We hire out science packs to schools. The first class builds the contents, and later classes run them hard until we take them back for repair.
We want a solar-powered cockroach bot: a small vibrating toy robot that turns sunlight into movement.

1. Volume: 5,000 a year, singly and in class packs.
2. It runs on sunlight alone, with nothing to charge or replace. Full sun must give 2 V and 0.08 W, which pupils measure with an ordinary meter.
3. It shakes 8,000 times a minute in full sun. It wanders over a smooth school desk and stops when shaded.
4. It must read as an insect, with legs and feelers.
5. Fully built, it stands in our tray pocket: 75 x 75 mm, 90 mm high.
6. Mass: 12 g at most, because it will fall off desks.
7. It takes a 10 N finger press on the middle of its back without lasting harm.
8. It works from 5 to 60 °C, measured at the toy.
9. Pupils of twelve finish it in one 90-minute lesson with the tools of a school electronics bench. Anything delicate arrives ready made.
10. Our staff can replace any broken piece with the same tools.
11. It complies with RoHS.
12. Material and bought parts: 5 € a toy at most.

The maker is a general small-products firm. It has machining, sheet metal, woodworking, wire forming, plastics and printing in house, and assembles circuit boards. Outside suppliers do moulding, casting, plating and painting, and it buys motors, electronic parts and craft goods from catalogues.

**Design reasoning**

## What sunlight and a finger ask for

Three needs set the design: 0.08 W has to shake the whole toy, a finger presses on it with about a hundred times its weight, and children build it.

- **Shaking.** The feet must unload once a turn. At about 11 g the toy weighs 0.11 N, so the shaker must pull clearly harder than that.
- **Press.** 10 N on the middle of the back goes through the legs into the table.
- **Heat.** A dark panel in full sun runs some 30 °C above the air, by estimate. A 30 °C day therefore already reaches the 60 °C limit.

## The panel is the body

| Choice | Taken | Rejected, and why |
|---|---|---|
| Body | The solar panel's own board | A 31.5 x 60 x 1 mm plastic tray under it adds 2 g, a mould and another glued face |
| Shaker | Motor with an off-centre weight | A solenoid at 8,000 strokes a minute needs a 133 Hz driver circuit; the motor runs straight off the cells |
| Legs | Two wires, each crossing the body from foot to foot | Four single legs leave four angles to set by hand, and each must hold its whole moment alone in the glue |
| Leg process | Bent wire | A mould at a guessed 3,000 € adds 0.60 € to each of the first 5,000 toys, out of 5 € |

The board is 31.5 x 60 x 1 mm. It stands 15 mm above the table at the head and 20 mm at the tail, a 5° tilt. The cells are on top. The motor, its leads and the leg saddles are underneath.

## Five strips hold 2 V in the heat

A silicon strip gives 0.5 V, so four in series would give just 4 x 0.5 V x 40 mA = 0.08 W. But a hot panel loses about 2 mV/K a strip, and a feeler's shadow can take 6% of the current. At 60 °C four strips are down to 4 x 0.43 V x 37.6 mA = 0.065 W. Five hold 2.15 V and 0.081 W there, for a board 5.5 mm wider and about 1.2 g. Each is 5 x 41 mm.

Silicon and FR4 shrink differently after reflow, by about 41 mm x 12 ppm/K x 200 K = 0.1 mm. Each strip's back is therefore soldered only at its front corner, on a land that reaches 4 mm under it. Another 1.5 mm of land stays in front for a probe and an iron.

Clear epoxy, 1.5 mm deep in the middle and 0.6 mm at the rim, seals the cells. The motor's two solder pads stay bare underneath, so pupils can measure there: before the motor is wired, 2 V across 50 Ω is 0.08 W.

## A shaker stronger than the toy's weight

A coreless pager motor, 5 x 10 mm, comes with its tungsten weight and rubber sleeve. Bought as one unit, it needs no gears or coupling.

- **Pull:** 0.45 g x 0.85 mm x (838 rad/s)² = 0.27 N, two and a half times the toy's weight. The weight turns directly above the line of the rear feet, so those feet lift each turn.
- **Torque at speed:** the weight overhangs its bushes, which carry 0.48 N between them. At a friction of 0.1 on the 0.4 mm shaft radius they take 19 µN m. The brushes add 2. That makes 21 of the 25 µN m rated.
- **Starting:** lifting the weight from level takes 0.45 g x 9.81 m/s² x 0.85 mm = 3.8 µN m. With the brushes it is under 6, of 10 available at 0.5 V.
- **Current:** 35 mA of the panel's 40.

The weight clears the board by 1.3 mm, its own sleeve by 1.8 mm and the table by 13 mm.

## Legs that survive the press

The middle of the panel lies 29.7 mm behind the front feet, and the rear feet lie 46 mm behind them. The rear pair therefore takes 65% of the press, or 3.2 N a foot. Each rear foot stands 23.3 mm out from its knee, measured along the table, which makes 75 N mm. In 1 mm wire that is 75 / 0.098 mm³ = 760 MPa. The 2 mm bend adds almost a quarter, which makes 940 MPa. Spring steel stays elastic there, up to about 1,400 MPa, and soft wire would not. Wire of 0.8 mm would see 1,750 MPa in the bend, which is too much.

Each wire has a flat U-shaped saddle, 10 mm between the corners of its knees. Lying flat on the board, it sets the height and lean of both legs. The two saddles butt back to back, which squares one pair to the other. The sideways moments of left and right legs cancel within the wire. The glue holds only the fore-and-aft part, 2 x 3.2 N x 17.6 mm = 113 N mm on the rear pair. A mound of hot glue 18 mm across and 4.5 mm deep buries both saddles.

A plain cut end can scratch, so the feet are rounded to 0.4 mm.

## Face and feelers

Stock 12 mm wiggle eyes need no tooling, and their loose pupils show the shaking. They sit side by side on the panel's front edge with 1 mm between them. One folded copper wire, 0.3 mm thick, passes through that gap and forms both feelers. Thin wire matters because the most shaded strip sets the current of all five. A shadow 0.3 mm wide along a 5 mm strip costs 6%, which leaves 37.6 mA for a 35 mA motor.

The feelers point up toward a face bent over the desk, where a plain cut end could scratch. Each therefore ends in a closed loop 3.3 mm across, with the cut end tucked against the wire. With the sun overhead the curved feelers shade no strip for more than half its length, so the 6% covers the loops too.

## Pieces and processes

| Piece | Material | Process | What it asks of the shape |
|---|---|---|---|
| Panel board | FR4 | Etched, masked, routed | Flat rectangle, two plated holes |
| Solar strips and ribbons | Silicon, tinned copper | Bought, reflowed | Lands open at the front |
| Panel cover | Epoxy | Poured | Holes in the board soldered shut first |
| Motor with weight and sleeve | Various | Bought | Flat sleeve face to glue |
| Motor leads, 2 | Tinned copper, 0.5 mm | Wire bending | Two bends in one plane |
| Leg pairs, 2 | Spring steel, zinc finish, 1 mm | Wire bending | 2 mm bend radius, rounded ends |
| Antenna | Copper, enamelled red, 0.3 mm | Wire bending | One continuous wire, ends in closed loops |
| Eyes, 2 | PET | Bought | Flat back |
| Glue | EVA hot melt | Glue gun | Open access from below |
| Solder | Lead-free tin | Reflow and iron | Bare pads and tabs |

At 5,000 a year a wire former makes the legs, leads and feelers without a mould.

## No cables, four joints by hand

Two stiff bare wires run from the motor's tabs to pads 22 mm apart on the board. They clear the steel legs by 1.7 mm. There is no switch, battery or controller, and deep shade stops the motor.

## From the shop to the classroom

The shop makes the panel:

1. Solder the two plated holes shut, print paste, place strips and ribbons, reflow.
2. Test for 40 mA and 0.5 V a strip, so 2.5 V in all, then pour the epoxy.

The class does the rest, with the panel face down:

3. Press the sleeved motor into hot glue.
4. Slide in the two leads from the sides and solder four joints. Try it in the sun.
5. Spread a thin bed of glue, press both saddles flat into it, let it set, then heap a second shot over them.
6. Glue the antenna's fold, then the eyes.

For repair, warming the glue or solder frees the motor, leads, legs, feelers and eyes. The motor and the eyes are replaced whole.

## Check against the brief

| Need | Verdict |
|---|---|
| 1. 5,000 a year | Met: 20 panels and 100 bent wires a working day stretch no process here |
| 2. 2 V, 0.08 W | Met at 25 °C by the strips' rating, 2.5 V x 40 mA = 0.1 W. Not shown hot, with 1% to spare on estimates: at 60 °C and under a feeler's shadow the panel gives 5 x 0.43 V = 2.15 V, and 2.15 V x 37.6 mA = 0.081 W; to be tested on the finished toy, with wider strips if it falls short |
| 3. 8,000 a minute, wanders, stops in shade | Stops in shade: met below 6% of full sun, where 2.6 mA can't overcome the brushes' 2 µN m; lighter shade to be tested. 8,000 a minute is the motor's rating at 2 V, with 4 µN m spare; five strips hold that voltage on a hot panel, where four would fall short. A panel at 5 °C can give 5 x 0.54 V = 2.7 V, a third over the motor's rating; a 2.2 V shunt across the pads, just above the hot panel's 2.15 V, has to cap it and isn't in the model yet. Speed on a hot and a cool panel, motor wear and wandering to be tested. There is no steering |
| 4. Reads as an insect | Four legs, not six; to be tested on pupils, with a third pair to add if they miss it |
| 5. Pocket 75 x 75 x 90 mm | Met: 64 long, 67 wide, 78 mm high with feelers |
| 6. 12 g | Met: the pieces add up to about 11 g, and to under 12 g with twice the 0.8 g of hot glue. Surviving the fall isn't shown: to be drop-tested |
| 7. 10 N on the middle | Spring steel wire met at 940 MPa in the bend, of about 1,400; paper-clip wire isn't in the model; the glue to be tested at 113 N mm |
| 8. 5 to 60 °C | To be tested: EVA is near its limit at 60 °C and may creep under the legs; if so, a more heat-resistant hot melt is needed |
| 9. One lesson | To be tested; four hand-soldered joints. Cells and motor come ready made |
| 10. Any piece replaceable | Missed for the cells: sealed in epoxy, a broken one costs the whole panel. Would you take a sealed spare panel as the repair piece, with motor, legs and face moved across? |
| 11. RoHS | To be tested: the solder is lead-free, but the bought units need their suppliers' declarations |
| 12. 5 € | Not costed: parts and material to be priced before release; wire legs, stock eyes, a one-unit motor and no controller serve it |

Weak spots, open until you say whether the toy must stand them:

- A full press beside one rear foot puts 8.9 N on that leg, about 2,600 MPa in the bend, and bends it for good; 1.3 mm wire would see 1,270 MPa.
- A press on the last 14 mm of the tail tips the toy; the rear feet would have to move back as far.
- The feelers bend in rough handling and have to be curved back by hand; spring wire would have to replace the copper.

The spare panel for repairs isn't in the model either, and waits for your answer.

design.py (build123d, millimetres) builds the pieces and their assembly, and ends with product, the parts list, where each made piece names the folder of its shop programs. Its other words: bodies: what moves as one, the first standing still; joins: how the copies of a body hold; joints: a tree, each at 0 in the pose drawn; cables: drawn only; order: each copy with the way it comes from, and how far; show: about six seconds of the product at work; slack: loose by nature, but captive; in_place: wound, tied or threaded where it sits; carries: the load of its use; yearly: how many are made in a year; spec: the ratings, loads, sizes and flows of such a product; drives: what moves each axis.

FILE: design.py
"""Solar cockroach: a solar panel on four wire legs, shaken along by a pager motor."""
import math

from build123d import *


# Solar panel. Its frame: origin in the middle of the lower front edge, y toward the tail, z up through the cells.
PANEL_W = 31.5
PANEL_L = 60
PANEL_Z = 15  # its front edge above the table
PANEL_TILT = 5  # nose down, toward the sun
BOARD_T = 1
COVER_T = 1.5  # epoxy, poured level; its surface tension holds it at the board's edge
COVER_EDGE = 0.6  # its height at the rim
COVER_SHOULDER = 3  # width of the meniscus
CELL_XS = (-11, -5.5, 0, 5.5, 11)  # five strips in series: 0.5 V each, 0.43 V at 60 °C
CELL_W = 5
CELL_L = 41
CELL_T = 0.2
CELL_Y = 12.5  # front end of the strips
LAND_X = -1.7  # a strip's back is soldered at its front corner only, so that silicon and board can grow apart
LAND_W = 1.4
LAND_LAP = 4  # under the strip
LAND_TAIL = 1.5  # in front of it, open to the eye, a probe and the iron
RIBBON_W = 0.3  # the pale collector line on each strip
RIBBON_T = 0.1
RIBBON_DROP = 0.7  # run in which it steps down to the board
RIBBON_FOOT = 1  # length soldered to the board
PAD = 3  # solder pads on the underside
PAD_X = 11
PAD_Y = 32  # square pads for the motor's leads
THROUGH_Y = 8  # round pads, plated through to the cells, clear of the ribbons' lands
THROUGH_D = 0.8
BOND_LINE = 0.05  # glue or solder between a wire or a strip and the board
GLUE_FILM = 0.1  # left under a flat face that is pressed home

# Legs: a front and a rear pair of spring steel wire. Each has a U-shaped saddle that lies flat on the board, which sets the stance;
# the two saddles butt back to back. Their frame: the panel's, moved to where they meet.
LEG_D = 1
LEG_BEND_R = 2
LEG_END_R = 0.4  # rounds the cut ends, which could scratch
LEG_SPAN = 46  # front feet, under the panel's front edge, to rear feet
FRONT_STANCE = 37.5  # foot to foot
REAR_STANCE = 40.5
SADDLE_Y = 23.5
SADDLE_W = 7  # its straight back
SADDLE_L = 5  # from the back to the knees
KNEE_X = 5  # where each leg leaves the board
SADDLE_BACK = (LEG_D + BOND_LINE) / 2
SADDLE_Z = -LEG_D / 2 - BOND_LINE

# Eyes: stock 12 mm wiggle eyes, pressed against the panel's front edge.
EYE_D = 12
EYE_X = 6.5
EYE_Z = 1.5
BACK_T = 0.5
FILM_T = 0.3  # the dome's film
DOME_R = 5.2  # inside; a sealed rim 0.5 wide stands round it
KNUCKLE_R = 2.9
CROWN_R = 8.5
DOME_SINK = 0.2  # the knuckle's centre lies under the rim, which gives the wall its draft
DOME_H = CROWN_R - DOME_SINK - math.sqrt((CROWN_R - KNUCKLE_R) ** 2 - (DOME_R - KNUCKLE_R) ** 2)
PUPIL_D = 7
PUPIL_T = 0.3
PUPIL_LEAN = 23  # at rest it tips forward against the dome
PUPIL_DROP = 1.8  # its centre under the eye's

# Antenna: one folded magnet wire. Corners of its path in the panel's frame: x, y, z, bend radius.
ANTENNA_D = 0.3
ANTENNA_Z = -ANTENNA_D / 2 - BOND_LINE
FOLD = [(0.2, -2.4, ANTENNA_Z, 0.8), (0.2, 1, ANTENNA_Z, 3), (2.6, 7.5, ANTENNA_Z, 1.5)]  # half of the loop under the board
LEFT_ARM = [(0.1, 2, 6.5, 6), (-6, 6, 12, 20), (-12, 12, 25.5, 45), (-13, 19.5, 41, 40), (-8, 32.5, 56, 14), (8, 30.5, 61, 0)]
RIGHT_ARM = [(0.4, 0, 4, 3), (1.4, 0.5, 6.5, 3), (3.5, 15.5, 24.5, 55), (15, 29, 43, 55), (25.5, 38.5, 52, 12), (37.5, 35.5, 56, 25), (46.5, 34.5, 55, 0)]
LOOP = 3  # each feeler ends in a closed loop, so that no cut end points at a face
LOOP_R = 1.4
LOOP_GAP = 0.05  # between the cut end and the wire that it is tucked against

# Pager motor, 5 x 10 coreless. Its frame: shaft along +z, nose at z = 0. It hangs under the board
CASE_D = 5
CASE_L = 10
CASE_WALL = 0.2
NOSE_D = 3.4
NOSE_L = 1
TUBE_D = 2
TUBE_L = 6.8
TUBE_COLLAR_D = NOSE_D - 2 * CASE_WALL  # pressed into the nose, up to its end wall
BUSH_D = 1.5
BUSH_L = 1
BUSH_BORE = 0.84
SHAFT_D = 0.8
SHAFT_OUT = 3.5
SHAFT_CHAMFER = 0.1
WASHER_T = 0.2
END_PLAY = 0.05  # at each washer
MAGNET_D = 3.5
MAGNET_L = 4.8
MAGNET_Z = -6.6
WINDING_D = 4.35
WINDING_BORE = 3.75
WINDING_L = 6.1
HUB_T = 0.6
COMMUTATOR_D = 1.4
COMMUTATOR_L = 1.4
SEGMENTS = 5
SEGMENT_T = 0.1
SEGMENT_GAP = 0.1
RISER_W = 0.3  # from each segment out to the winding
CAP_PLUG = 1.9
CAP_FLANGE = 0.5
CAP_BORE = 3.8
CAP_FLOOR = 1.1
TAB_X = 1.4
TAB_W = 1.6
TAB_T = 0.2
TAB_OUT = 1.7  # cap to solder hole
TAB_HOLE = 0.7
BRUSH_T = 0.03
BRUSH_W = 0.4
BRUSH_FOOT = 0.3  # welded to the terminal
BRUSH_ELBOW_X = 1.15  # the arm stands off the terminal, free to flex
BRUSH_BEND_R = 0.15
BRUSH_L = 1.65  # from the elbow across the commutator
BRUSH_SLOT = 0.1  # parts the two fingers
BRUSH_PRESS = 0.1  # the commutator bends it back this far: 4 mN at 0.04 N/mm
WEIGHT_R = 2.3  # 0.45 g of tungsten, 0.85 mm off centre: 0.27 N at 8000 rpm
WEIGHT_HUB_R = 0.85
WEIGHT_L = 3
WEIGHT_EDGE_R = 0.3
WEIGHT_Z = WASHER_T + 2 * END_PLAY
HUB_Z = -TUBE_L - WASHER_T - 2 * END_PLAY - HUB_T
COMMUTATOR_Z = HUB_Z - COMMUTATOR_L
CAP_Z = -CASE_L - CAP_FLANGE
TAB_TOP = -CASE_L + CAP_PLUG
TAB_HOLE_Z = CAP_Z - TAB_OUT
MOTOR_RPM = 8000  # at 2 V, in full sun

# Rubber sleeve, which the motor comes in
SLEEVE_W = 7
SLEEVE_L = 9  # ends 1.8 short of the weight
SLEEVE_R = 1
SLEEVE_STOP_T = 1  # a lug on the board's side stops the end cap
SLEEVE_STOP_Y = 1.7  # its edge, clear of the tabs
MOTOR_Z = -GLUE_FILM - SLEEVE_W / 2
MOTOR_Y = PAD_Y - TAB_HOLE_Z  # the tabs lie in line with the pads

# Motor leads: bare tinned wire, like a resistor's leg, cranked from tab to pad. x, y, z, bend radius
LEAD_D = 0.5
LEAD_Z = -LEAD_D / 2 - BOND_LINE
LEAD_PATH = [(0.7, 0, MOTOR_Z, 0), (3.5, 0, MOTOR_Z, 1), (6, 0, LEAD_Z, 1), (PAD_X + 0.5, 0, LEAD_Z, 0)]

# Drops of hot glue and solder: half width, half length, height
LEG_GLUE = (9, 9, 4.5)  # buries both saddles and all four knees
LEG_BED = (8, 0.5)  # radius and depth of the puddle that they are first set in
MOTOR_GLUE = (6.5, 4.4, 3.5)  # climbs the sleeve's sides
ANTENNA_GLUE = (3.5, 6, 2.2)
ANTENNA_GLUE_Y = 3.2
EYE_GLUE = (3.8, 3.2, 3.5)
EYE_GLUE_X = 7.4
EYE_GLUE_Z = -0.6
PAD_SOLDER = (1.4, 1.4, 1)
HOLE_SOLDER = (1.4, 1.4, 0.6)
TAB_SOLDER = (0.75, 0.75, 0.7)
CELL_SOLDER_BEAD = 0.1  # its height on the land's tail

LOW = (Align.CENTER, Align.CENTER, Align.MIN)
HIGH = (Align.CENTER, Align.CENTER, Align.MAX)

PANEL = Pos(0, 0, PANEL_Z) * Rot(PANEL_TILT, 0, 0)
SADDLES = PANEL * Pos(0, SADDLE_Y)
UP = Plane(PANEL).z_dir
COVER_CROSSWISE = Plane.XZ.shift_origin((0, 0, BOARD_T))
COVER_LENGTHWISE = Plane.YZ.shift_origin((0, PANEL_L / 2, BOARD_T))
CELLS = [Pos(x, CELL_Y, BOARD_T) for x in CELL_XS]
MOTOR = PANEL * Pos(0, MOTOR_Y, MOTOR_Z) * Rot(-90, 0, 0)
POLES = [Rot(0, 0, angle) for angle in (180, 0)]  # plus on the left, minus on the right
EYES = [PANEL * Pos(side * EYE_X, -GLUE_FILM, EYE_Z) * Rot(90, 0, 0) for side in (-1, 1)]
PUPIL = Pos(0, -PUPIL_DROP, BACK_T + PUPIL_D / 2 * math.sin(math.radians(PUPIL_LEAN))) * Rot(PUPIL_LEAN, 0, 0)


def wire_path(corners):
    """Straights and arcs through the corners (x, y, z, bend radius) of a bent wire."""
    points = [Vector(corner[:3]) for corner in corners]
    with BuildLine() as path:
        start = points[0]
        for before, point, after, corner in zip(points, points[1:], points[2:], corners[1:]):
            way_in, way_out = (point - before).normalized(), (after - point).normalized()
            setback = corner[3] * math.tan(math.radians(way_in.get_angle(way_out) / 2))
            Line(start, point - way_in * setback)
            start = point + way_out * setback
            TangentArc(point - way_in * setback, start, tangent=way_in)
        Line(start, points[-1])
    return path.wire()


def bent_wire(corners, d, end_r=0):
    path = wire_path(corners)
    with BuildPart() as wire:
        with BuildSketch(Plane(path @ 0, z_dir=path % 0)):
            Circle(d / 2)
        sweep(path=path)
        if end_r:
            fillet([wire.faces().sort_by_distance(corner[:3])[0].edges()[0] for corner in (corners[0], corners[-1])], end_r)
    return wire.part


def leg_path(stance, foot_y, way):
    """Corners of a leg pair, from a foot on the table up round the saddle and down to the other; way is -1 toward the head, 1 toward the tail."""
    knee = Vector(KNEE_X, way * SADDLE_L, SADDLE_Z)
    slant = (Vector(stance / 2, foot_y) - (SADDLES * Pos(knee)).position).normalized()
    height = (LEG_D / 2 - LEG_END_R) * math.hypot(slant.X, slant.Y) + LEG_END_R * (1 + slant.Z)
    foot = (SADDLES.inverse() * Pos(stance / 2, foot_y, height)).position  # it stands on the rounded rim of its end
    half = [(SADDLE_W / 2, way * SADDLE_BACK, SADDLE_Z, LEG_BEND_R), (*knee, LEG_BEND_R), (*foot, 0)]
    return [(-x, y, z, r) for x, y, z, r in half[::-1]] + half


def looped(arm):
    """A feeler's corners, with its tip curled under into a closed loop: the cut end butts against the wire."""
    tip = Vector(arm[-1][:3])
    ahead = (tip - Vector(arm[-2][:3])).normalized()
    down = (ahead * ahead.Z - Vector(0, 0, 1)).normalized()
    bends = [tip, tip + down * LOOP, tip + (down - ahead) * LOOP]
    end = tip - ahead * LOOP + down * (ANTENNA_D / 2 + LOOP_GAP)
    return arm[:-1] + [(*bend, LOOP_R) for bend in bends] + [(*end, 0)]


FRONT_LEG_PATH = leg_path(FRONT_STANCE, 0, -1)
REAR_LEG_PATH = leg_path(REAR_STANCE, LEG_SPAN, 1)
ANTENNA_PATH = looped(LEFT_ARM)[::-1] + [(-x, y, z, r) for x, y, z, r in FOLD] + FOLD[::-1] + looped(RIGHT_ARM)


def drop(half_width, half_length, height):
    """A drop of glue or solder that hangs under z = 0."""
    with BuildPart() as blob:
        with BuildSketch(Plane.XZ):
            with BuildLine():
                Polyline((half_width, 0), (0, 0), (0, -height))
                TangentArc((0, -height), (half_width, 0), tangent=(1, 0))
            make_face()
        revolve(axis=Axis.Z)
        if half_length != half_width:
            scale(by=(1, half_length / half_width, 1), about=(0, 0, 0))
    return blob.part


def bush(d, bore, length):
    with BuildPart() as ring:
        Cylinder(d / 2, length, align=LOW)
        Hole(bore / 2)
    return ring.part


def make_panel_board():
    with BuildPart() as board:
        with BuildSketch():
            Rectangle(PANEL_W, PANEL_L, align=(Align.CENTER, Align.MIN))
        extrude(amount=BOARD_T)
        with Locations((-PAD_X, THROUGH_Y), (PAD_X, THROUGH_Y)):
            Hole(THROUGH_D / 2)
    return board.part


def make_solar_cell():
    with BuildPart() as cell:
        with Locations((0, 0, BOND_LINE)):
            Box(CELL_W, CELL_L, CELL_T, align=(Align.CENTER, Align.MIN, Align.MIN))
    return cell.part


def make_cell_solder():
    """Paste, printed on the plus land and reflowed: a film under the strip, and a low bead on the land's tail."""
    with BuildPart() as solder:
        with BuildSketch(Plane.YZ.offset(LAND_X)):
            with BuildLine():
                Polyline((-LAND_TAIL, BOND_LINE), (-LAND_TAIL, 0), (LAND_LAP, 0), (LAND_LAP, BOND_LINE), (0, BOND_LINE))
                SagittaArc((-LAND_TAIL, BOND_LINE), (0, BOND_LINE), CELL_SOLDER_BEAD)
            make_face()
        extrude(amount=LAND_W / 2, both=True)
    return solder.part


def make_cell_ribbon():
    """Runs along the top of a strip and steps down to the land that feeds the next one."""
    underside = [(-RIBBON_DROP - RIBBON_FOOT, 0), (-RIBBON_DROP, 0), (0, BOND_LINE + CELL_T), (CELL_L, BOND_LINE + CELL_T)]
    with BuildPart() as ribbon:
        with BuildSketch(Plane.YZ):
            Polygon(*underside, *[(y, z + RIBBON_T) for y, z in underside[::-1]], align=None)
        extrude(amount=RIBBON_W / 2, both=True)
    return ribbon.part


def meniscus(plane, width):
    """Section of the poured epoxy: flat in the middle, falling to the rim."""
    with BuildSketch(plane) as section:
        Rectangle(width, COVER_EDGE, align=(Align.CENTER, Align.MIN))
        Rectangle(width - 2 * COVER_SHOULDER, COVER_T, align=(Align.CENTER, Align.MIN))
        with Locations(*[(side * (width / 2 - COVER_SHOULDER), COVER_EDGE) for side in (-1, 1)]):
            Ellipse(COVER_SHOULDER, COVER_T - COVER_EDGE)
        Rectangle(width, COVER_T, align=(Align.CENTER, Align.MAX), mode=Mode.SUBTRACT)
    return section.sketch


def make_panel_cover():
    across, along = meniscus(COVER_CROSSWISE, PANEL_W), meniscus(COVER_LENGTHWISE, PANEL_L)
    cell, ribbon, solder = make_solar_cell(), make_cell_ribbon(), make_cell_solder()
    with BuildPart() as cover:
        extrude(across, PANEL_L, dir=(0, 1, 0))
        extrude(along, PANEL_W, both=True, mode=Mode.INTERSECT)
        with Locations(*CELLS):
            add(cell, mode=Mode.SUBTRACT)
            add(ribbon, mode=Mode.SUBTRACT)
            add(solder, mode=Mode.SUBTRACT)
    return cover.part


def make_front_leg_pair():
    return bent_wire(FRONT_LEG_PATH, LEG_D, LEG_END_R)


def make_rear_leg_pair():
    return bent_wire(REAR_LEG_PATH, LEG_D, LEG_END_R)


def make_antenna():
    return bent_wire(ANTENNA_PATH, ANTENNA_D)


def make_motor_lead():
    return bent_wire(LEAD_PATH, LEAD_D)


def make_eye_back():
    with BuildPart() as back:
        Cylinder(EYE_D / 2, BACK_T, align=LOW)
    return back.part


def make_pupil():
    with BuildPart() as pupil:
        Cylinder(PUPIL_D / 2, PUPIL_T, align=LOW)
    return pupil.part


def dome_section(film=0):
    """Half section of the dome's inside, or, with the film's thickness, of its outside: a knuckle, then the crown."""
    knuckle, crown = Vector(DOME_R - KNUCKLE_R, -DOME_SINK), Vector(0, DOME_H - CROWN_R)
    foot = (knuckle.X + math.sqrt((KNUCKLE_R + film) ** 2 - DOME_SINK**2), 0)
    blend = knuckle + (knuckle - crown).normalized() * (KNUCKLE_R + film)
    with BuildSketch(Plane.XZ) as section:
        with BuildLine():
            Polyline((0, DOME_H + film), (0, 0), foot)
            RadiusArc(foot, blend, -KNUCKLE_R - film)
            RadiusArc(blend, (0, DOME_H + film), -CROWN_R - film)
        make_face()
    return section.sketch


def make_eye_dome():
    outside, inside = dome_section(FILM_T), dome_section()
    with BuildPart() as dome:
        Cylinder(EYE_D / 2, FILM_T, align=LOW)  # rim, heat-sealed to the back
        revolve(outside, Axis.Z)
        revolve(inside, Axis.Z, mode=Mode.SUBTRACT)
    return dome.part


def make_motor_sleeve():
    """As it sits, stretched over the case, with the end cap against its lug at z = 0."""
    with BuildPart() as sleeve:
        with BuildSketch():
            RectangleRounded(SLEEVE_W, SLEEVE_W, SLEEVE_R)
            Circle(CASE_D / 2, mode=Mode.SUBTRACT)
        extrude(amount=SLEEVE_L)
        with BuildSketch():
            RectangleRounded(SLEEVE_W, SLEEVE_W, SLEEVE_R)
            split(bisect_by=Plane.XZ.offset(SLEEVE_STOP_Y))
        extrude(amount=-SLEEVE_STOP_T)
    return sleeve.part


def make_motor_case():
    """A drawn can with a stepped nose, which grips the bearing tube."""
    r, nose_r, wall = CASE_D / 2, NOSE_D / 2, CASE_WALL
    outside = [(TUBE_D / 2, 0), (nose_r, 0), (nose_r, -NOSE_L), (r, -NOSE_L), (r, -CASE_L)]
    inside = [(r - wall, -CASE_L), (r - wall, -NOSE_L - wall), (nose_r - wall, -NOSE_L - wall), (nose_r - wall, -wall), (TUBE_D / 2, -wall)]
    with BuildPart() as case:
        with BuildSketch(Plane.XZ):
            Polygon(*outside, *inside, align=None)
            fillet([vertices().sort_by_distance(corner)[0] for corner in outside[1::2]], wall)
        revolve(axis=Axis.Z)
    return case.part


def make_motor_bearing_tube():
    """Its collar fills the case's nose, and keeps magnet and rotor true in the air gap."""
    with BuildPart() as tube:
        Cylinder(TUBE_D / 2, TUBE_L, align=LOW)
        with Locations((0, 0, TUBE_L - CASE_WALL)):
            Cylinder(TUBE_COLLAR_D / 2, NOSE_L, align=HIGH)
        Hole(BUSH_D / 2)
    return tube.part


def make_motor_bush():
    return bush(BUSH_D, BUSH_BORE, BUSH_L)


def make_motor_washer():
    return bush(BUSH_D, SHAFT_D, WASHER_T)


def make_motor_magnet():
    return bush(MAGNET_D, TUBE_D, MAGNET_L)


def make_motor_winding():
    return bush(WINDING_D, WINDING_BORE, WINDING_L)


def make_motor_shaft():
    with BuildPart() as shaft:
        with Locations((0, 0, COMMUTATOR_Z)):
            Cylinder(SHAFT_D / 2, SHAFT_OUT - COMMUTATOR_Z, align=LOW)
        chamfer(shaft.edges().sort_by(Axis.Z)[-1], SHAFT_CHAMFER)
    return shaft.part


def make_motor_hub():
    """Carries the winding on its disc and the commutator on its stem."""
    with BuildPart() as hub:
        Cylinder(WINDING_BORE / 2, HUB_T, align=LOW)
        Cylinder(COMMUTATOR_D / 2 - SEGMENT_T, COMMUTATOR_L, align=HIGH)
        Hole(SHAFT_D / 2)
    return hub.part


def make_motor_commutator():
    with BuildPart() as commutator:
        with BuildSketch():
            Circle(COMMUTATOR_D / 2)
            Circle(COMMUTATOR_D / 2 - SEGMENT_T, mode=Mode.SUBTRACT)
            with PolarLocations(COMMUTATOR_D / 2, SEGMENTS):
                Rectangle(4 * SEGMENT_T, SEGMENT_GAP, mode=Mode.SUBTRACT)
        extrude(amount=-COMMUTATOR_L)
        with BuildSketch():
            with PolarLocations(COMMUTATOR_D / 2 - SEGMENT_T, SEGMENTS, 180 / SEGMENTS):
                Rectangle((WINDING_D - COMMUTATOR_D) / 2, RISER_W, align=(Align.MIN, Align.CENTER))
        extrude(amount=-SEGMENT_T)
    return commutator.part


def make_motor_end_cap():
    with BuildPart() as cap:
        with Locations((0, 0, CAP_Z)):
            Cylinder(CASE_D / 2, CAP_FLANGE, align=LOW)
            Cylinder(CASE_D / 2 - CASE_WALL, CAP_FLANGE + CAP_PLUG, align=LOW)
        with Locations((0, 0, CAP_Z + CAP_FLOOR)):
            Cylinder(CAP_BORE / 2, CAP_PLUG, align=LOW, mode=Mode.SUBTRACT)
        with Locations((-TAB_X, 0, CAP_Z), (TAB_X, 0, CAP_Z)):
            Box(TAB_T, TAB_W, CAP_FLOOR, align=LOW, mode=Mode.SUBTRACT)
    return cap.part


def make_motor_terminal():
    with BuildPart() as terminal:
        with BuildSketch(Plane.YZ.offset(TAB_X)):
            with Locations((0, TAB_HOLE_Z)):
                Rectangle(TAB_W, TAB_TOP - TAB_HOLE_Z, align=(Align.CENTER, Align.MIN))
                Circle(TAB_W / 2)
                Circle(TAB_HOLE / 2, mode=Mode.SUBTRACT)
        extrude(amount=TAB_T / 2, both=True)
    return terminal.part


def make_motor_brush():
    """An elbowed leaf: from its foot on the terminal an arm runs up beside the commutator, and two fingers reach across it."""
    foot_x, finger_y = TAB_X - (TAB_T + BRUSH_T) / 2, (COMMUTATOR_D + BRUSH_T) / 2 - BRUSH_PRESS
    with BuildPart() as brush:
        with BuildSketch(Plane.XY.offset(TAB_TOP - BRUSH_W / 2)):
            with BuildLine():
                FilletPolyline((foot_x, -TAB_W / 2), (foot_x, BRUSH_FOOT - TAB_W / 2), (BRUSH_ELBOW_X, finger_y), (BRUSH_ELBOW_X - BRUSH_L, finger_y), radius=BRUSH_BEND_R)
            trace(line_width=BRUSH_T)
        extrude(amount=BRUSH_W / 2, both=True)
        with Locations((BRUSH_ELBOW_X - 2 * BRUSH_BEND_R, finger_y, TAB_TOP - BRUSH_W / 2)):
            Box(BRUSH_L, 2 * BRUSH_T, BRUSH_SLOT, align=(Align.MAX, Align.CENTER, Align.CENTER), mode=Mode.SUBTRACT)
    return brush.part


def make_eccentric_weight():
    with BuildPart() as weight:
        with BuildSketch():
            Circle(WEIGHT_R)
            split(bisect_by=Plane.XZ, keep=Keep.BOTTOM)
            Circle(WEIGHT_HUB_R)
            fillet(vertices(), WEIGHT_EDGE_R)
            Circle(SHAFT_D / 2, mode=Mode.SUBTRACT)
        extrude(amount=WEIGHT_L)
    return weight.part


def make_leg_glue_bed():
    """The first shot, spread thin: it tacks each saddle as that is pressed down on the board."""
    front, rear = make_front_leg_pair(), make_rear_leg_pair()
    with BuildPart() as bed:
        Cylinder(*LEG_BED, align=HIGH)
        add([front, rear], mode=Mode.SUBTRACT)
    return bed.part


def make_leg_glue():
    """The second shot, heaped over the bed and the saddles."""
    blob, front, rear = drop(*LEG_GLUE), make_front_leg_pair(), make_rear_leg_pair()
    with BuildPart() as glue:
        add(blob)
        Cylinder(*LEG_BED, align=HIGH, mode=Mode.SUBTRACT)
        add([front, rear], mode=Mode.SUBTRACT)
    return glue.part


def make_motor_glue():
    blob = drop(*MOTOR_GLUE)
    with BuildPart() as glue:
        add(blob)
        with BuildSketch(Plane.XZ):
            with Locations((0, MOTOR_Z)):
                RectangleRounded(SLEEVE_W, SLEEVE_W, SLEEVE_R)
        extrude(amount=SLEEVE_L / 2, both=True, mode=Mode.SUBTRACT)
    return glue.part


def make_antenna_glue():
    blob, antenna = drop(*ANTENNA_GLUE), make_antenna()
    with BuildPart() as glue:
        with Locations((0, ANTENNA_GLUE_Y)):
            add(blob)
        split(bisect_by=Plane.XZ.offset(GLUE_FILM), keep=Keep.BOTTOM)  # the eyes press it flat
        add(antenna, mode=Mode.SUBTRACT)
    return glue.part


def make_eye_glue():
    """Wets the eye's back and wraps round the panel's front edge."""
    blob, cover = drop(*EYE_GLUE), meniscus(COVER_LENGTHWISE, PANEL_L)
    with BuildPart() as glue:
        with Locations(Pos(0, -GLUE_FILM, EYE_GLUE_Z) * Rot(90, 0, 0)):
            add(blob)
        Box(PANEL_W, PANEL_L, BOARD_T, align=(Align.CENTER, Align.MIN, Align.MIN), mode=Mode.SUBTRACT)
        extrude(cover, PANEL_W / 2, both=True, mode=Mode.SUBTRACT)
    return glue.part


def make_pad_solder():
    blob, lead = drop(*PAD_SOLDER), make_motor_lead()
    with BuildPart() as solder:
        with Locations((PAD_X, 0)):
            add(blob)
        add(lead, mode=Mode.SUBTRACT)
    return solder.part


def make_tab_solder():
    blob = drop(*TAB_SOLDER)
    with BuildPart() as solder:
        add(blob)
        Cylinder(LEAD_D / 2, 4 * TAB_SOLDER[2], mode=Mode.SUBTRACT)
    return solder.part


def make_hole_solder():
    """Shuts a plated hole against paste and epoxy."""
    blob = drop(*HOLE_SOLDER)
    with BuildPart() as solder:
        add(blob)
        Cylinder(THROUGH_D / 2, BOARD_T, align=LOW)
    return solder.part


if __name__ == "__main__":
    cell, ribbon, cell_solder, lead = make_solar_cell(), make_cell_ribbon(), make_cell_solder(), make_motor_lead()
    back, dome, pupil, eye_glue = make_eye_back(), make_eye_dome(), make_pupil(), make_eye_glue()
    motor_bush, washer, terminal, brush = make_motor_bush(), make_motor_washer(), make_motor_terminal(), make_motor_brush()
    pad_solder, tab_solder, hole_solder = make_pad_solder(), make_tab_solder(), make_hole_solder()
    assembly = Compound(children=[
        PANEL * make_panel_board(),  # Panel board-1
        *[PANEL * place * cell_solder for place in CELLS],  # Cell solder
        *[PANEL * place * cell for place in CELLS],  # Solar cell
        *[PANEL * place * ribbon for place in CELLS],  # Cell ribbon
        *[PANEL * Pos(x, THROUGH_Y) * hole_solder for x in (-PAD_X, PAD_X)],  # Hole solder
        PANEL * make_panel_cover(),  # Panel cover-1
        MOTOR * make_motor_case(),  # Motor case-1
        MOTOR * Pos(0, 0, -TUBE_L) * make_motor_bearing_tube(),  # Motor bearing tube-1
        *[MOTOR * Pos(0, 0, z) * motor_bush for z in (-BUSH_L, -TUBE_L)],  # Motor bush
        MOTOR * Pos(0, 0, MAGNET_Z) * make_motor_magnet(),  # Motor magnet-1
        MOTOR * make_motor_end_cap(),  # Motor end cap-1
        *[MOTOR * pole * terminal for pole in POLES],  # Motor terminal
        *[MOTOR * pole * brush for pole in POLES],  # Motor brush
        MOTOR * make_motor_shaft(),  # Motor shaft-1
        *[MOTOR * Pos(0, 0, z) * washer for z in (END_PLAY, -TUBE_L - END_PLAY - WASHER_T)],  # Motor washer
        MOTOR * Pos(0, 0, HUB_Z) * make_motor_hub(),  # Motor hub-1
        MOTOR * Pos(0, 0, HUB_Z) * make_motor_winding(),  # Motor winding-1
        MOTOR * Pos(0, 0, HUB_Z) * make_motor_commutator(),  # Motor commutator-1
        MOTOR * Pos(0, 0, WEIGHT_Z) * make_eccentric_weight(),  # Eccentric weight-1
        MOTOR * Pos(0, 0, CAP_Z) * make_motor_sleeve(),  # Motor sleeve-1
        PANEL * Pos(0, MOTOR_Y + CAP_Z + SLEEVE_L / 2) * make_motor_glue(),  # Motor glue-1
        *[PANEL * Pos(0, PAD_Y) * pole * lead for pole in POLES],  # Motor lead
        *[PANEL * Pos(0, PAD_Y) * pole * pad_solder for pole in POLES],  # Pad solder
        *[PANEL * Pos(0, PAD_Y) * pole * Pos(TAB_X + TAB_T / 2, 0, MOTOR_Z) * Rot(0, -90, 0) * tab_solder for pole in POLES],  # Tab solder
        SADDLES * make_leg_glue_bed(),  # Leg glue bed-1
        SADDLES * make_front_leg_pair(),  # Front leg pair-1
        SADDLES * make_rear_leg_pair(),  # Rear leg pair-1
        SADDLES * make_leg_glue(),  # Leg glue-1
        PANEL * make_antenna(),  # Antenna-1
        PANEL * make_antenna_glue(),  # Antenna glue-1
        *[PANEL * Pos(x, 0) * eye_glue for x in (-EYE_GLUE_X, EYE_GLUE_X)],  # Eye glue
        *[eye * back for eye in EYES],  # Eye back
        *[eye * PUPIL * pupil for eye in EYES],  # Pupil
        *[eye * Pos(0, 0, BACK_T) * dome for eye in EYES],  # Eye dome
    ])

PAGER_MOTOR = "coreless pager vibration motor 5 x 10 with eccentric weight, rubber sleeve and solder tabs, 2 V 35 mA, 8000 rpm, starts at 0.5 V"
SOLAR_CELL = "crystalline silicon solar cell strip 41 x 5 with collector ribbon, 0.5 V 40 mA"
WIGGLE_EYE = "wiggle eye 12 mm with loose pupil"
LEG_WIRE = {"material": "spring steel", "finish": "zinc steel"}
HOT_GLUE = {"bought": "hot-melt glue stick, EVA resin", "material": "EVA resin", "finish": "clear"}
SOLDER = {"bought": "lead-free solder wire", "material": "tin solder", "finish": "tinned"}
STATOR = ["Motor case-1", "Motor bearing tube-1", "Motor bush-1", "Motor bush-2", "Motor magnet-1", "Motor end cap-1", "Motor terminal-1", "Motor terminal-2", "Motor brush-1", "Motor brush-2", "Motor sleeve-1"]
ROTOR = ["Motor shaft-1", "Motor washer-1", "Motor washer-2", "Motor hub-1", "Motor winding-1", "Motor commutator-1", "Eccentric weight-1"]
SIDES = {1: "left", 2: "right"}
STRIPS = range(1, len(CELL_XS) + 1)
LEG_PAIRS = ["Front leg pair-1", "Rear leg pair-1"]
RATTLE = [(20, 15), (-30, -35), (50, 40), (-45, -70), (80, 55), (-60, -40), (110, 75), (-70, -115), (45, 80), (-50, -35), (20, 25), (0, 0)]
MOTOR_AXIS, EYE_AXIS = Plane(MOTOR).z_dir, Plane(EYES[0]).z_dir

product = {
    "name": "Solar cockroach, a vibrating toy robot",
    "yearly": 5000,
    "pieces": {
        "Panel board": {"folder": "panel_board", "material": "FR4", "finish": "#161c1a plastic"},
        "Solar cell": {"bought": SOLAR_CELL, "material": "silicon", "finish": "#2b2d31 plastic", "grams": 0.095},
        "Cell ribbon": {"bought": SOLAR_CELL, "material": "tinned copper", "finish": "tinned", "grams": 0.011},
        "Panel cover": {"bought": "clear epoxy potting resin", "material": "epoxy resin", "finish": "clear", "grams": 2.9},
        "Motor case": {"bought": PAGER_MOTOR, "material": "steel, nickel plated", "finish": "nickel", "grams": 0.25},
        "Motor bearing tube": {"bought": PAGER_MOTOR, "material": "brass", "finish": "brass", "grams": 0.11},
        "Motor bush": {"bought": PAGER_MOTOR, "material": "sintered bronze", "finish": "bronze", "grams": 0.008},
        "Motor magnet": {"bought": PAGER_MOTOR, "material": "neodymium", "finish": "nickel", "grams": 0.23},
        "Motor end cap": {"bought": PAGER_MOTOR, "material": "PBT-GF30", "finish": "#2f6b45 plastic", "grams": 0.04},
        "Motor terminal": {"bought": PAGER_MOTOR, "material": "tinned brass", "finish": "tinned", "grams": 0.012},
        "Motor brush": {"bought": PAGER_MOTOR, "material": "silver-clad phosphor bronze", "finish": "silver", "grams": 0.0003},
        "Motor shaft": {"bought": PAGER_MOTOR, "material": "stainless steel", "finish": "steel", "grams": 0.05},
        "Motor washer": {"bought": PAGER_MOTOR, "material": "PET", "finish": "white plastic", "grams": 0.0004},
        "Motor hub": {"bought": PAGER_MOTOR, "material": "PBT-GF30", "finish": "white plastic", "grams": 0.011},
        "Motor winding": {"bought": PAGER_MOTOR, "material": "enamelled copper", "finish": "copper", "grams": 0.14},
        "Motor commutator": {"bought": PAGER_MOTOR, "material": "silver-clad copper", "finish": "silver", "grams": 0.006},
        "Eccentric weight": {"bought": PAGER_MOTOR, "material": "tungsten alloy", "finish": "steel", "grams": 0.45},
        "Motor sleeve": {"bought": PAGER_MOTOR, "material": "rubber NBR", "finish": "#1f5fa8 rubber", "grams": 0.32},
        "Motor lead": {"folder": "motor_lead", "material": "copper", "finish": "tinned"},  # the wire comes tinned
        "Front leg pair": {"folder": "front_leg_pair", **LEG_WIRE},
        "Rear leg pair": {"folder": "rear_leg_pair", **LEG_WIRE},
        "Antenna": {"folder": "antenna", "material": "copper", "finish": "#9c1c18 paint"},
        "Eye back": {"bought": WIGGLE_EYE, "material": "PET", "finish": "#d6d1e4 plastic", "grams": 0.078},
        "Pupil": {"bought": WIGGLE_EYE, "material": "PET", "finish": "black plastic", "grams": 0.016},
        "Eye dome": {"bought": WIGGLE_EYE, "material": "PET", "finish": "clear", "grams": 0.065},
        "Leg glue bed": {**HOT_GLUE, "grams": 0.085},
        "Leg glue": {**HOT_GLUE, "grams": 0.48},
        "Motor glue": {**HOT_GLUE, "grams": 0.05},
        "Antenna glue": {**HOT_GLUE, "grams": 0.07},
        "Eye glue": {**HOT_GLUE, "grams": 0.06},
        "Pad solder": {**SOLDER, "grams": 0.024},
        "Tab solder": {**SOLDER, "grams": 0.005},
        "Hole solder": {**SOLDER, "grams": 0.018},
        "Cell solder": {**SOLDER, "bought": "lead-free solder paste", "grams": 0.004},
    },
    "bodies": {"body": ["Panel board-1"], "rotor": ROTOR, **{f"{side} pupil": [f"Pupil-{k}"] for k, side in SIDES.items()}},
    "joins": [
        *[[f"{piece}-{k}", "Panel board-1", "solder"] for piece in ("Cell solder", "Cell ribbon") for k in STRIPS],
        *[[f"Solar cell-{k}", f"Cell solder-{k}", "solder"] for k in STRIPS],
        ["Panel cover-1", "Panel board-1", "glue"],
        ["Motor sleeve-1", "Motor glue-1", "glue"],
        ["Antenna-1", "Antenna glue-1", "glue"],
        *[[glue, "Panel board-1", "glue"] for glue in ("Motor glue-1", "Leg glue bed-1", "Leg glue-1", "Antenna glue-1")],
        ["Leg glue-1", "Leg glue bed-1", "glue"],
        *[[legs, glue, "glue"] for legs in LEG_PAIRS for glue in ("Leg glue bed-1", "Leg glue-1")],
        *[join for k in SIDES for join in (
            [f"Hole solder-{k}", "Panel board-1", "solder"],
            [f"Pad solder-{k}", "Panel board-1", "solder"],
            [f"Motor lead-{k}", f"Pad solder-{k}", "solder"],
            [f"Motor lead-{k}", f"Tab solder-{k}", "solder"],
            [f"Tab solder-{k}", f"Motor terminal-{k}", "solder"],
            [f"Eye glue-{k}", "Panel board-1", "glue"],
            [f"Eye back-{k}", f"Eye glue-{k}", "glue"],
        )],
    ],
    "joints": [
        {"name": "rotor", "type": "hinge", "on": "body", "moves": "rotor", "at": MOTOR.position, "axis": MOTOR_AXIS},
        *[{"name": f"{side} pupil", "type": "hinge", "on": "body", "moves": f"{side} pupil", "at": (eye * Pos(0, 0, BACK_T)).position, "axis": EYE_AXIS, "slack": True} for eye, side in zip(EYES, SIDES.values())],
    ],
    # N m. At a stall the panel's short-circuit current, about 45 mA, sets the peak. To start, the weight hanging level asks 0.000004 and the brushes 0.000002,
    # of 0.00001 at 0.5 V; at full speed the bushes, under the weight's pull, ask 0.000019 and the brushes 0.000002.
    "drives": [{"joint": "rotor", "by": ["Motor case-1", "Motor shaft-1"], "rated": 0.000025, "peak": 0.000035, "speed": MOTOR_RPM * 6, "brake": False}],
    # Supply rail: five cell strips in series, 2.5 V, 40 mA in full sun (3 V open), and 2.15 V at 60 °C. Its one load is the motor, 35 mA, with no driver:
    # plus pad, left lead, terminal, brush, commutator, winding, brush, terminal, right lead, minus pad. Shade stops it.
    # The leads are stiff bare wire, and so are pieces; there is no switch, brake, encoder or sensor.
    "cables": [],
    "order": [
        {"put": ["Panel board-1"]},
        {"put": ["Hole solder-1", "Hole solder-2"], "in_place": "poured"},
        {"put": [f"Cell solder-{k}" for k in STRIPS], "from": UP, "travel": 5},  # printed through a stencil, on the ribbons' lands too
        # the tacky paste keeps each strip where it is set down; all ten joints are then reflowed in one pass
        {"put": [f"Solar cell-{k}" for k in STRIPS] + [f"Cell ribbon-{k}" for k in STRIPS], "from": UP, "travel": 10},
        {"put": ["Panel cover-1"], "in_place": "poured"},  # only once the pads give 2.5 V and 40 mA under a sun lamp; from here on the panel lies face down
        {"put": ["Motor glue-1"], "in_place": "poured"},
        {"put": STATOR + ROTOR, "from": -UP, "travel": 10},
        {"put": ["Motor lead-1"], "from": [-1, 0, 0], "travel": 15},
        {"put": ["Motor lead-2"], "from": [1, 0, 0], "travel": 15},
        {"put": ["Tab solder-1", "Tab solder-2", "Pad solder-1", "Pad solder-2"], "in_place": "poured"},
        {"put": ["Leg glue bed-1"], "in_place": "poured"},
        *[{"put": [legs], "from": -UP, "travel": 20} for legs in LEG_PAIRS],  # one in each hand, saddles flat and back to back, until the bed has set
        {"put": ["Leg glue-1"], "in_place": "poured"},
        {"put": ["Antenna-1"], "path": [-UP * 0.5, EYE_AXIS * 20]},
        {"put": ["Antenna glue-1", "Eye glue-1", "Eye glue-2"], "in_place": "poured"},
        *[{"put": [f"Eye back-{k}", f"Pupil-{k}", f"Eye dome-{k}"], "from": EYE_AXIS, "travel": 10} for k in SIDES],
    ],
    "show": [{"move": {"rotor": 360 * (k + 1), "left pupil": left, "right pupil": right}, "seconds": 0.5, "steady": True} for k, (left, right) in enumerate(RATTLE)],
    "carries": [{"on": ["Panel cover-1"], "newtons": 10}],  # a finger pressed on its back
    "spec": {"grams": 11, "volts": 2, "watts": 0.08, "rpm": MOTOR_RPM, "celsius": [5, 60]},
}
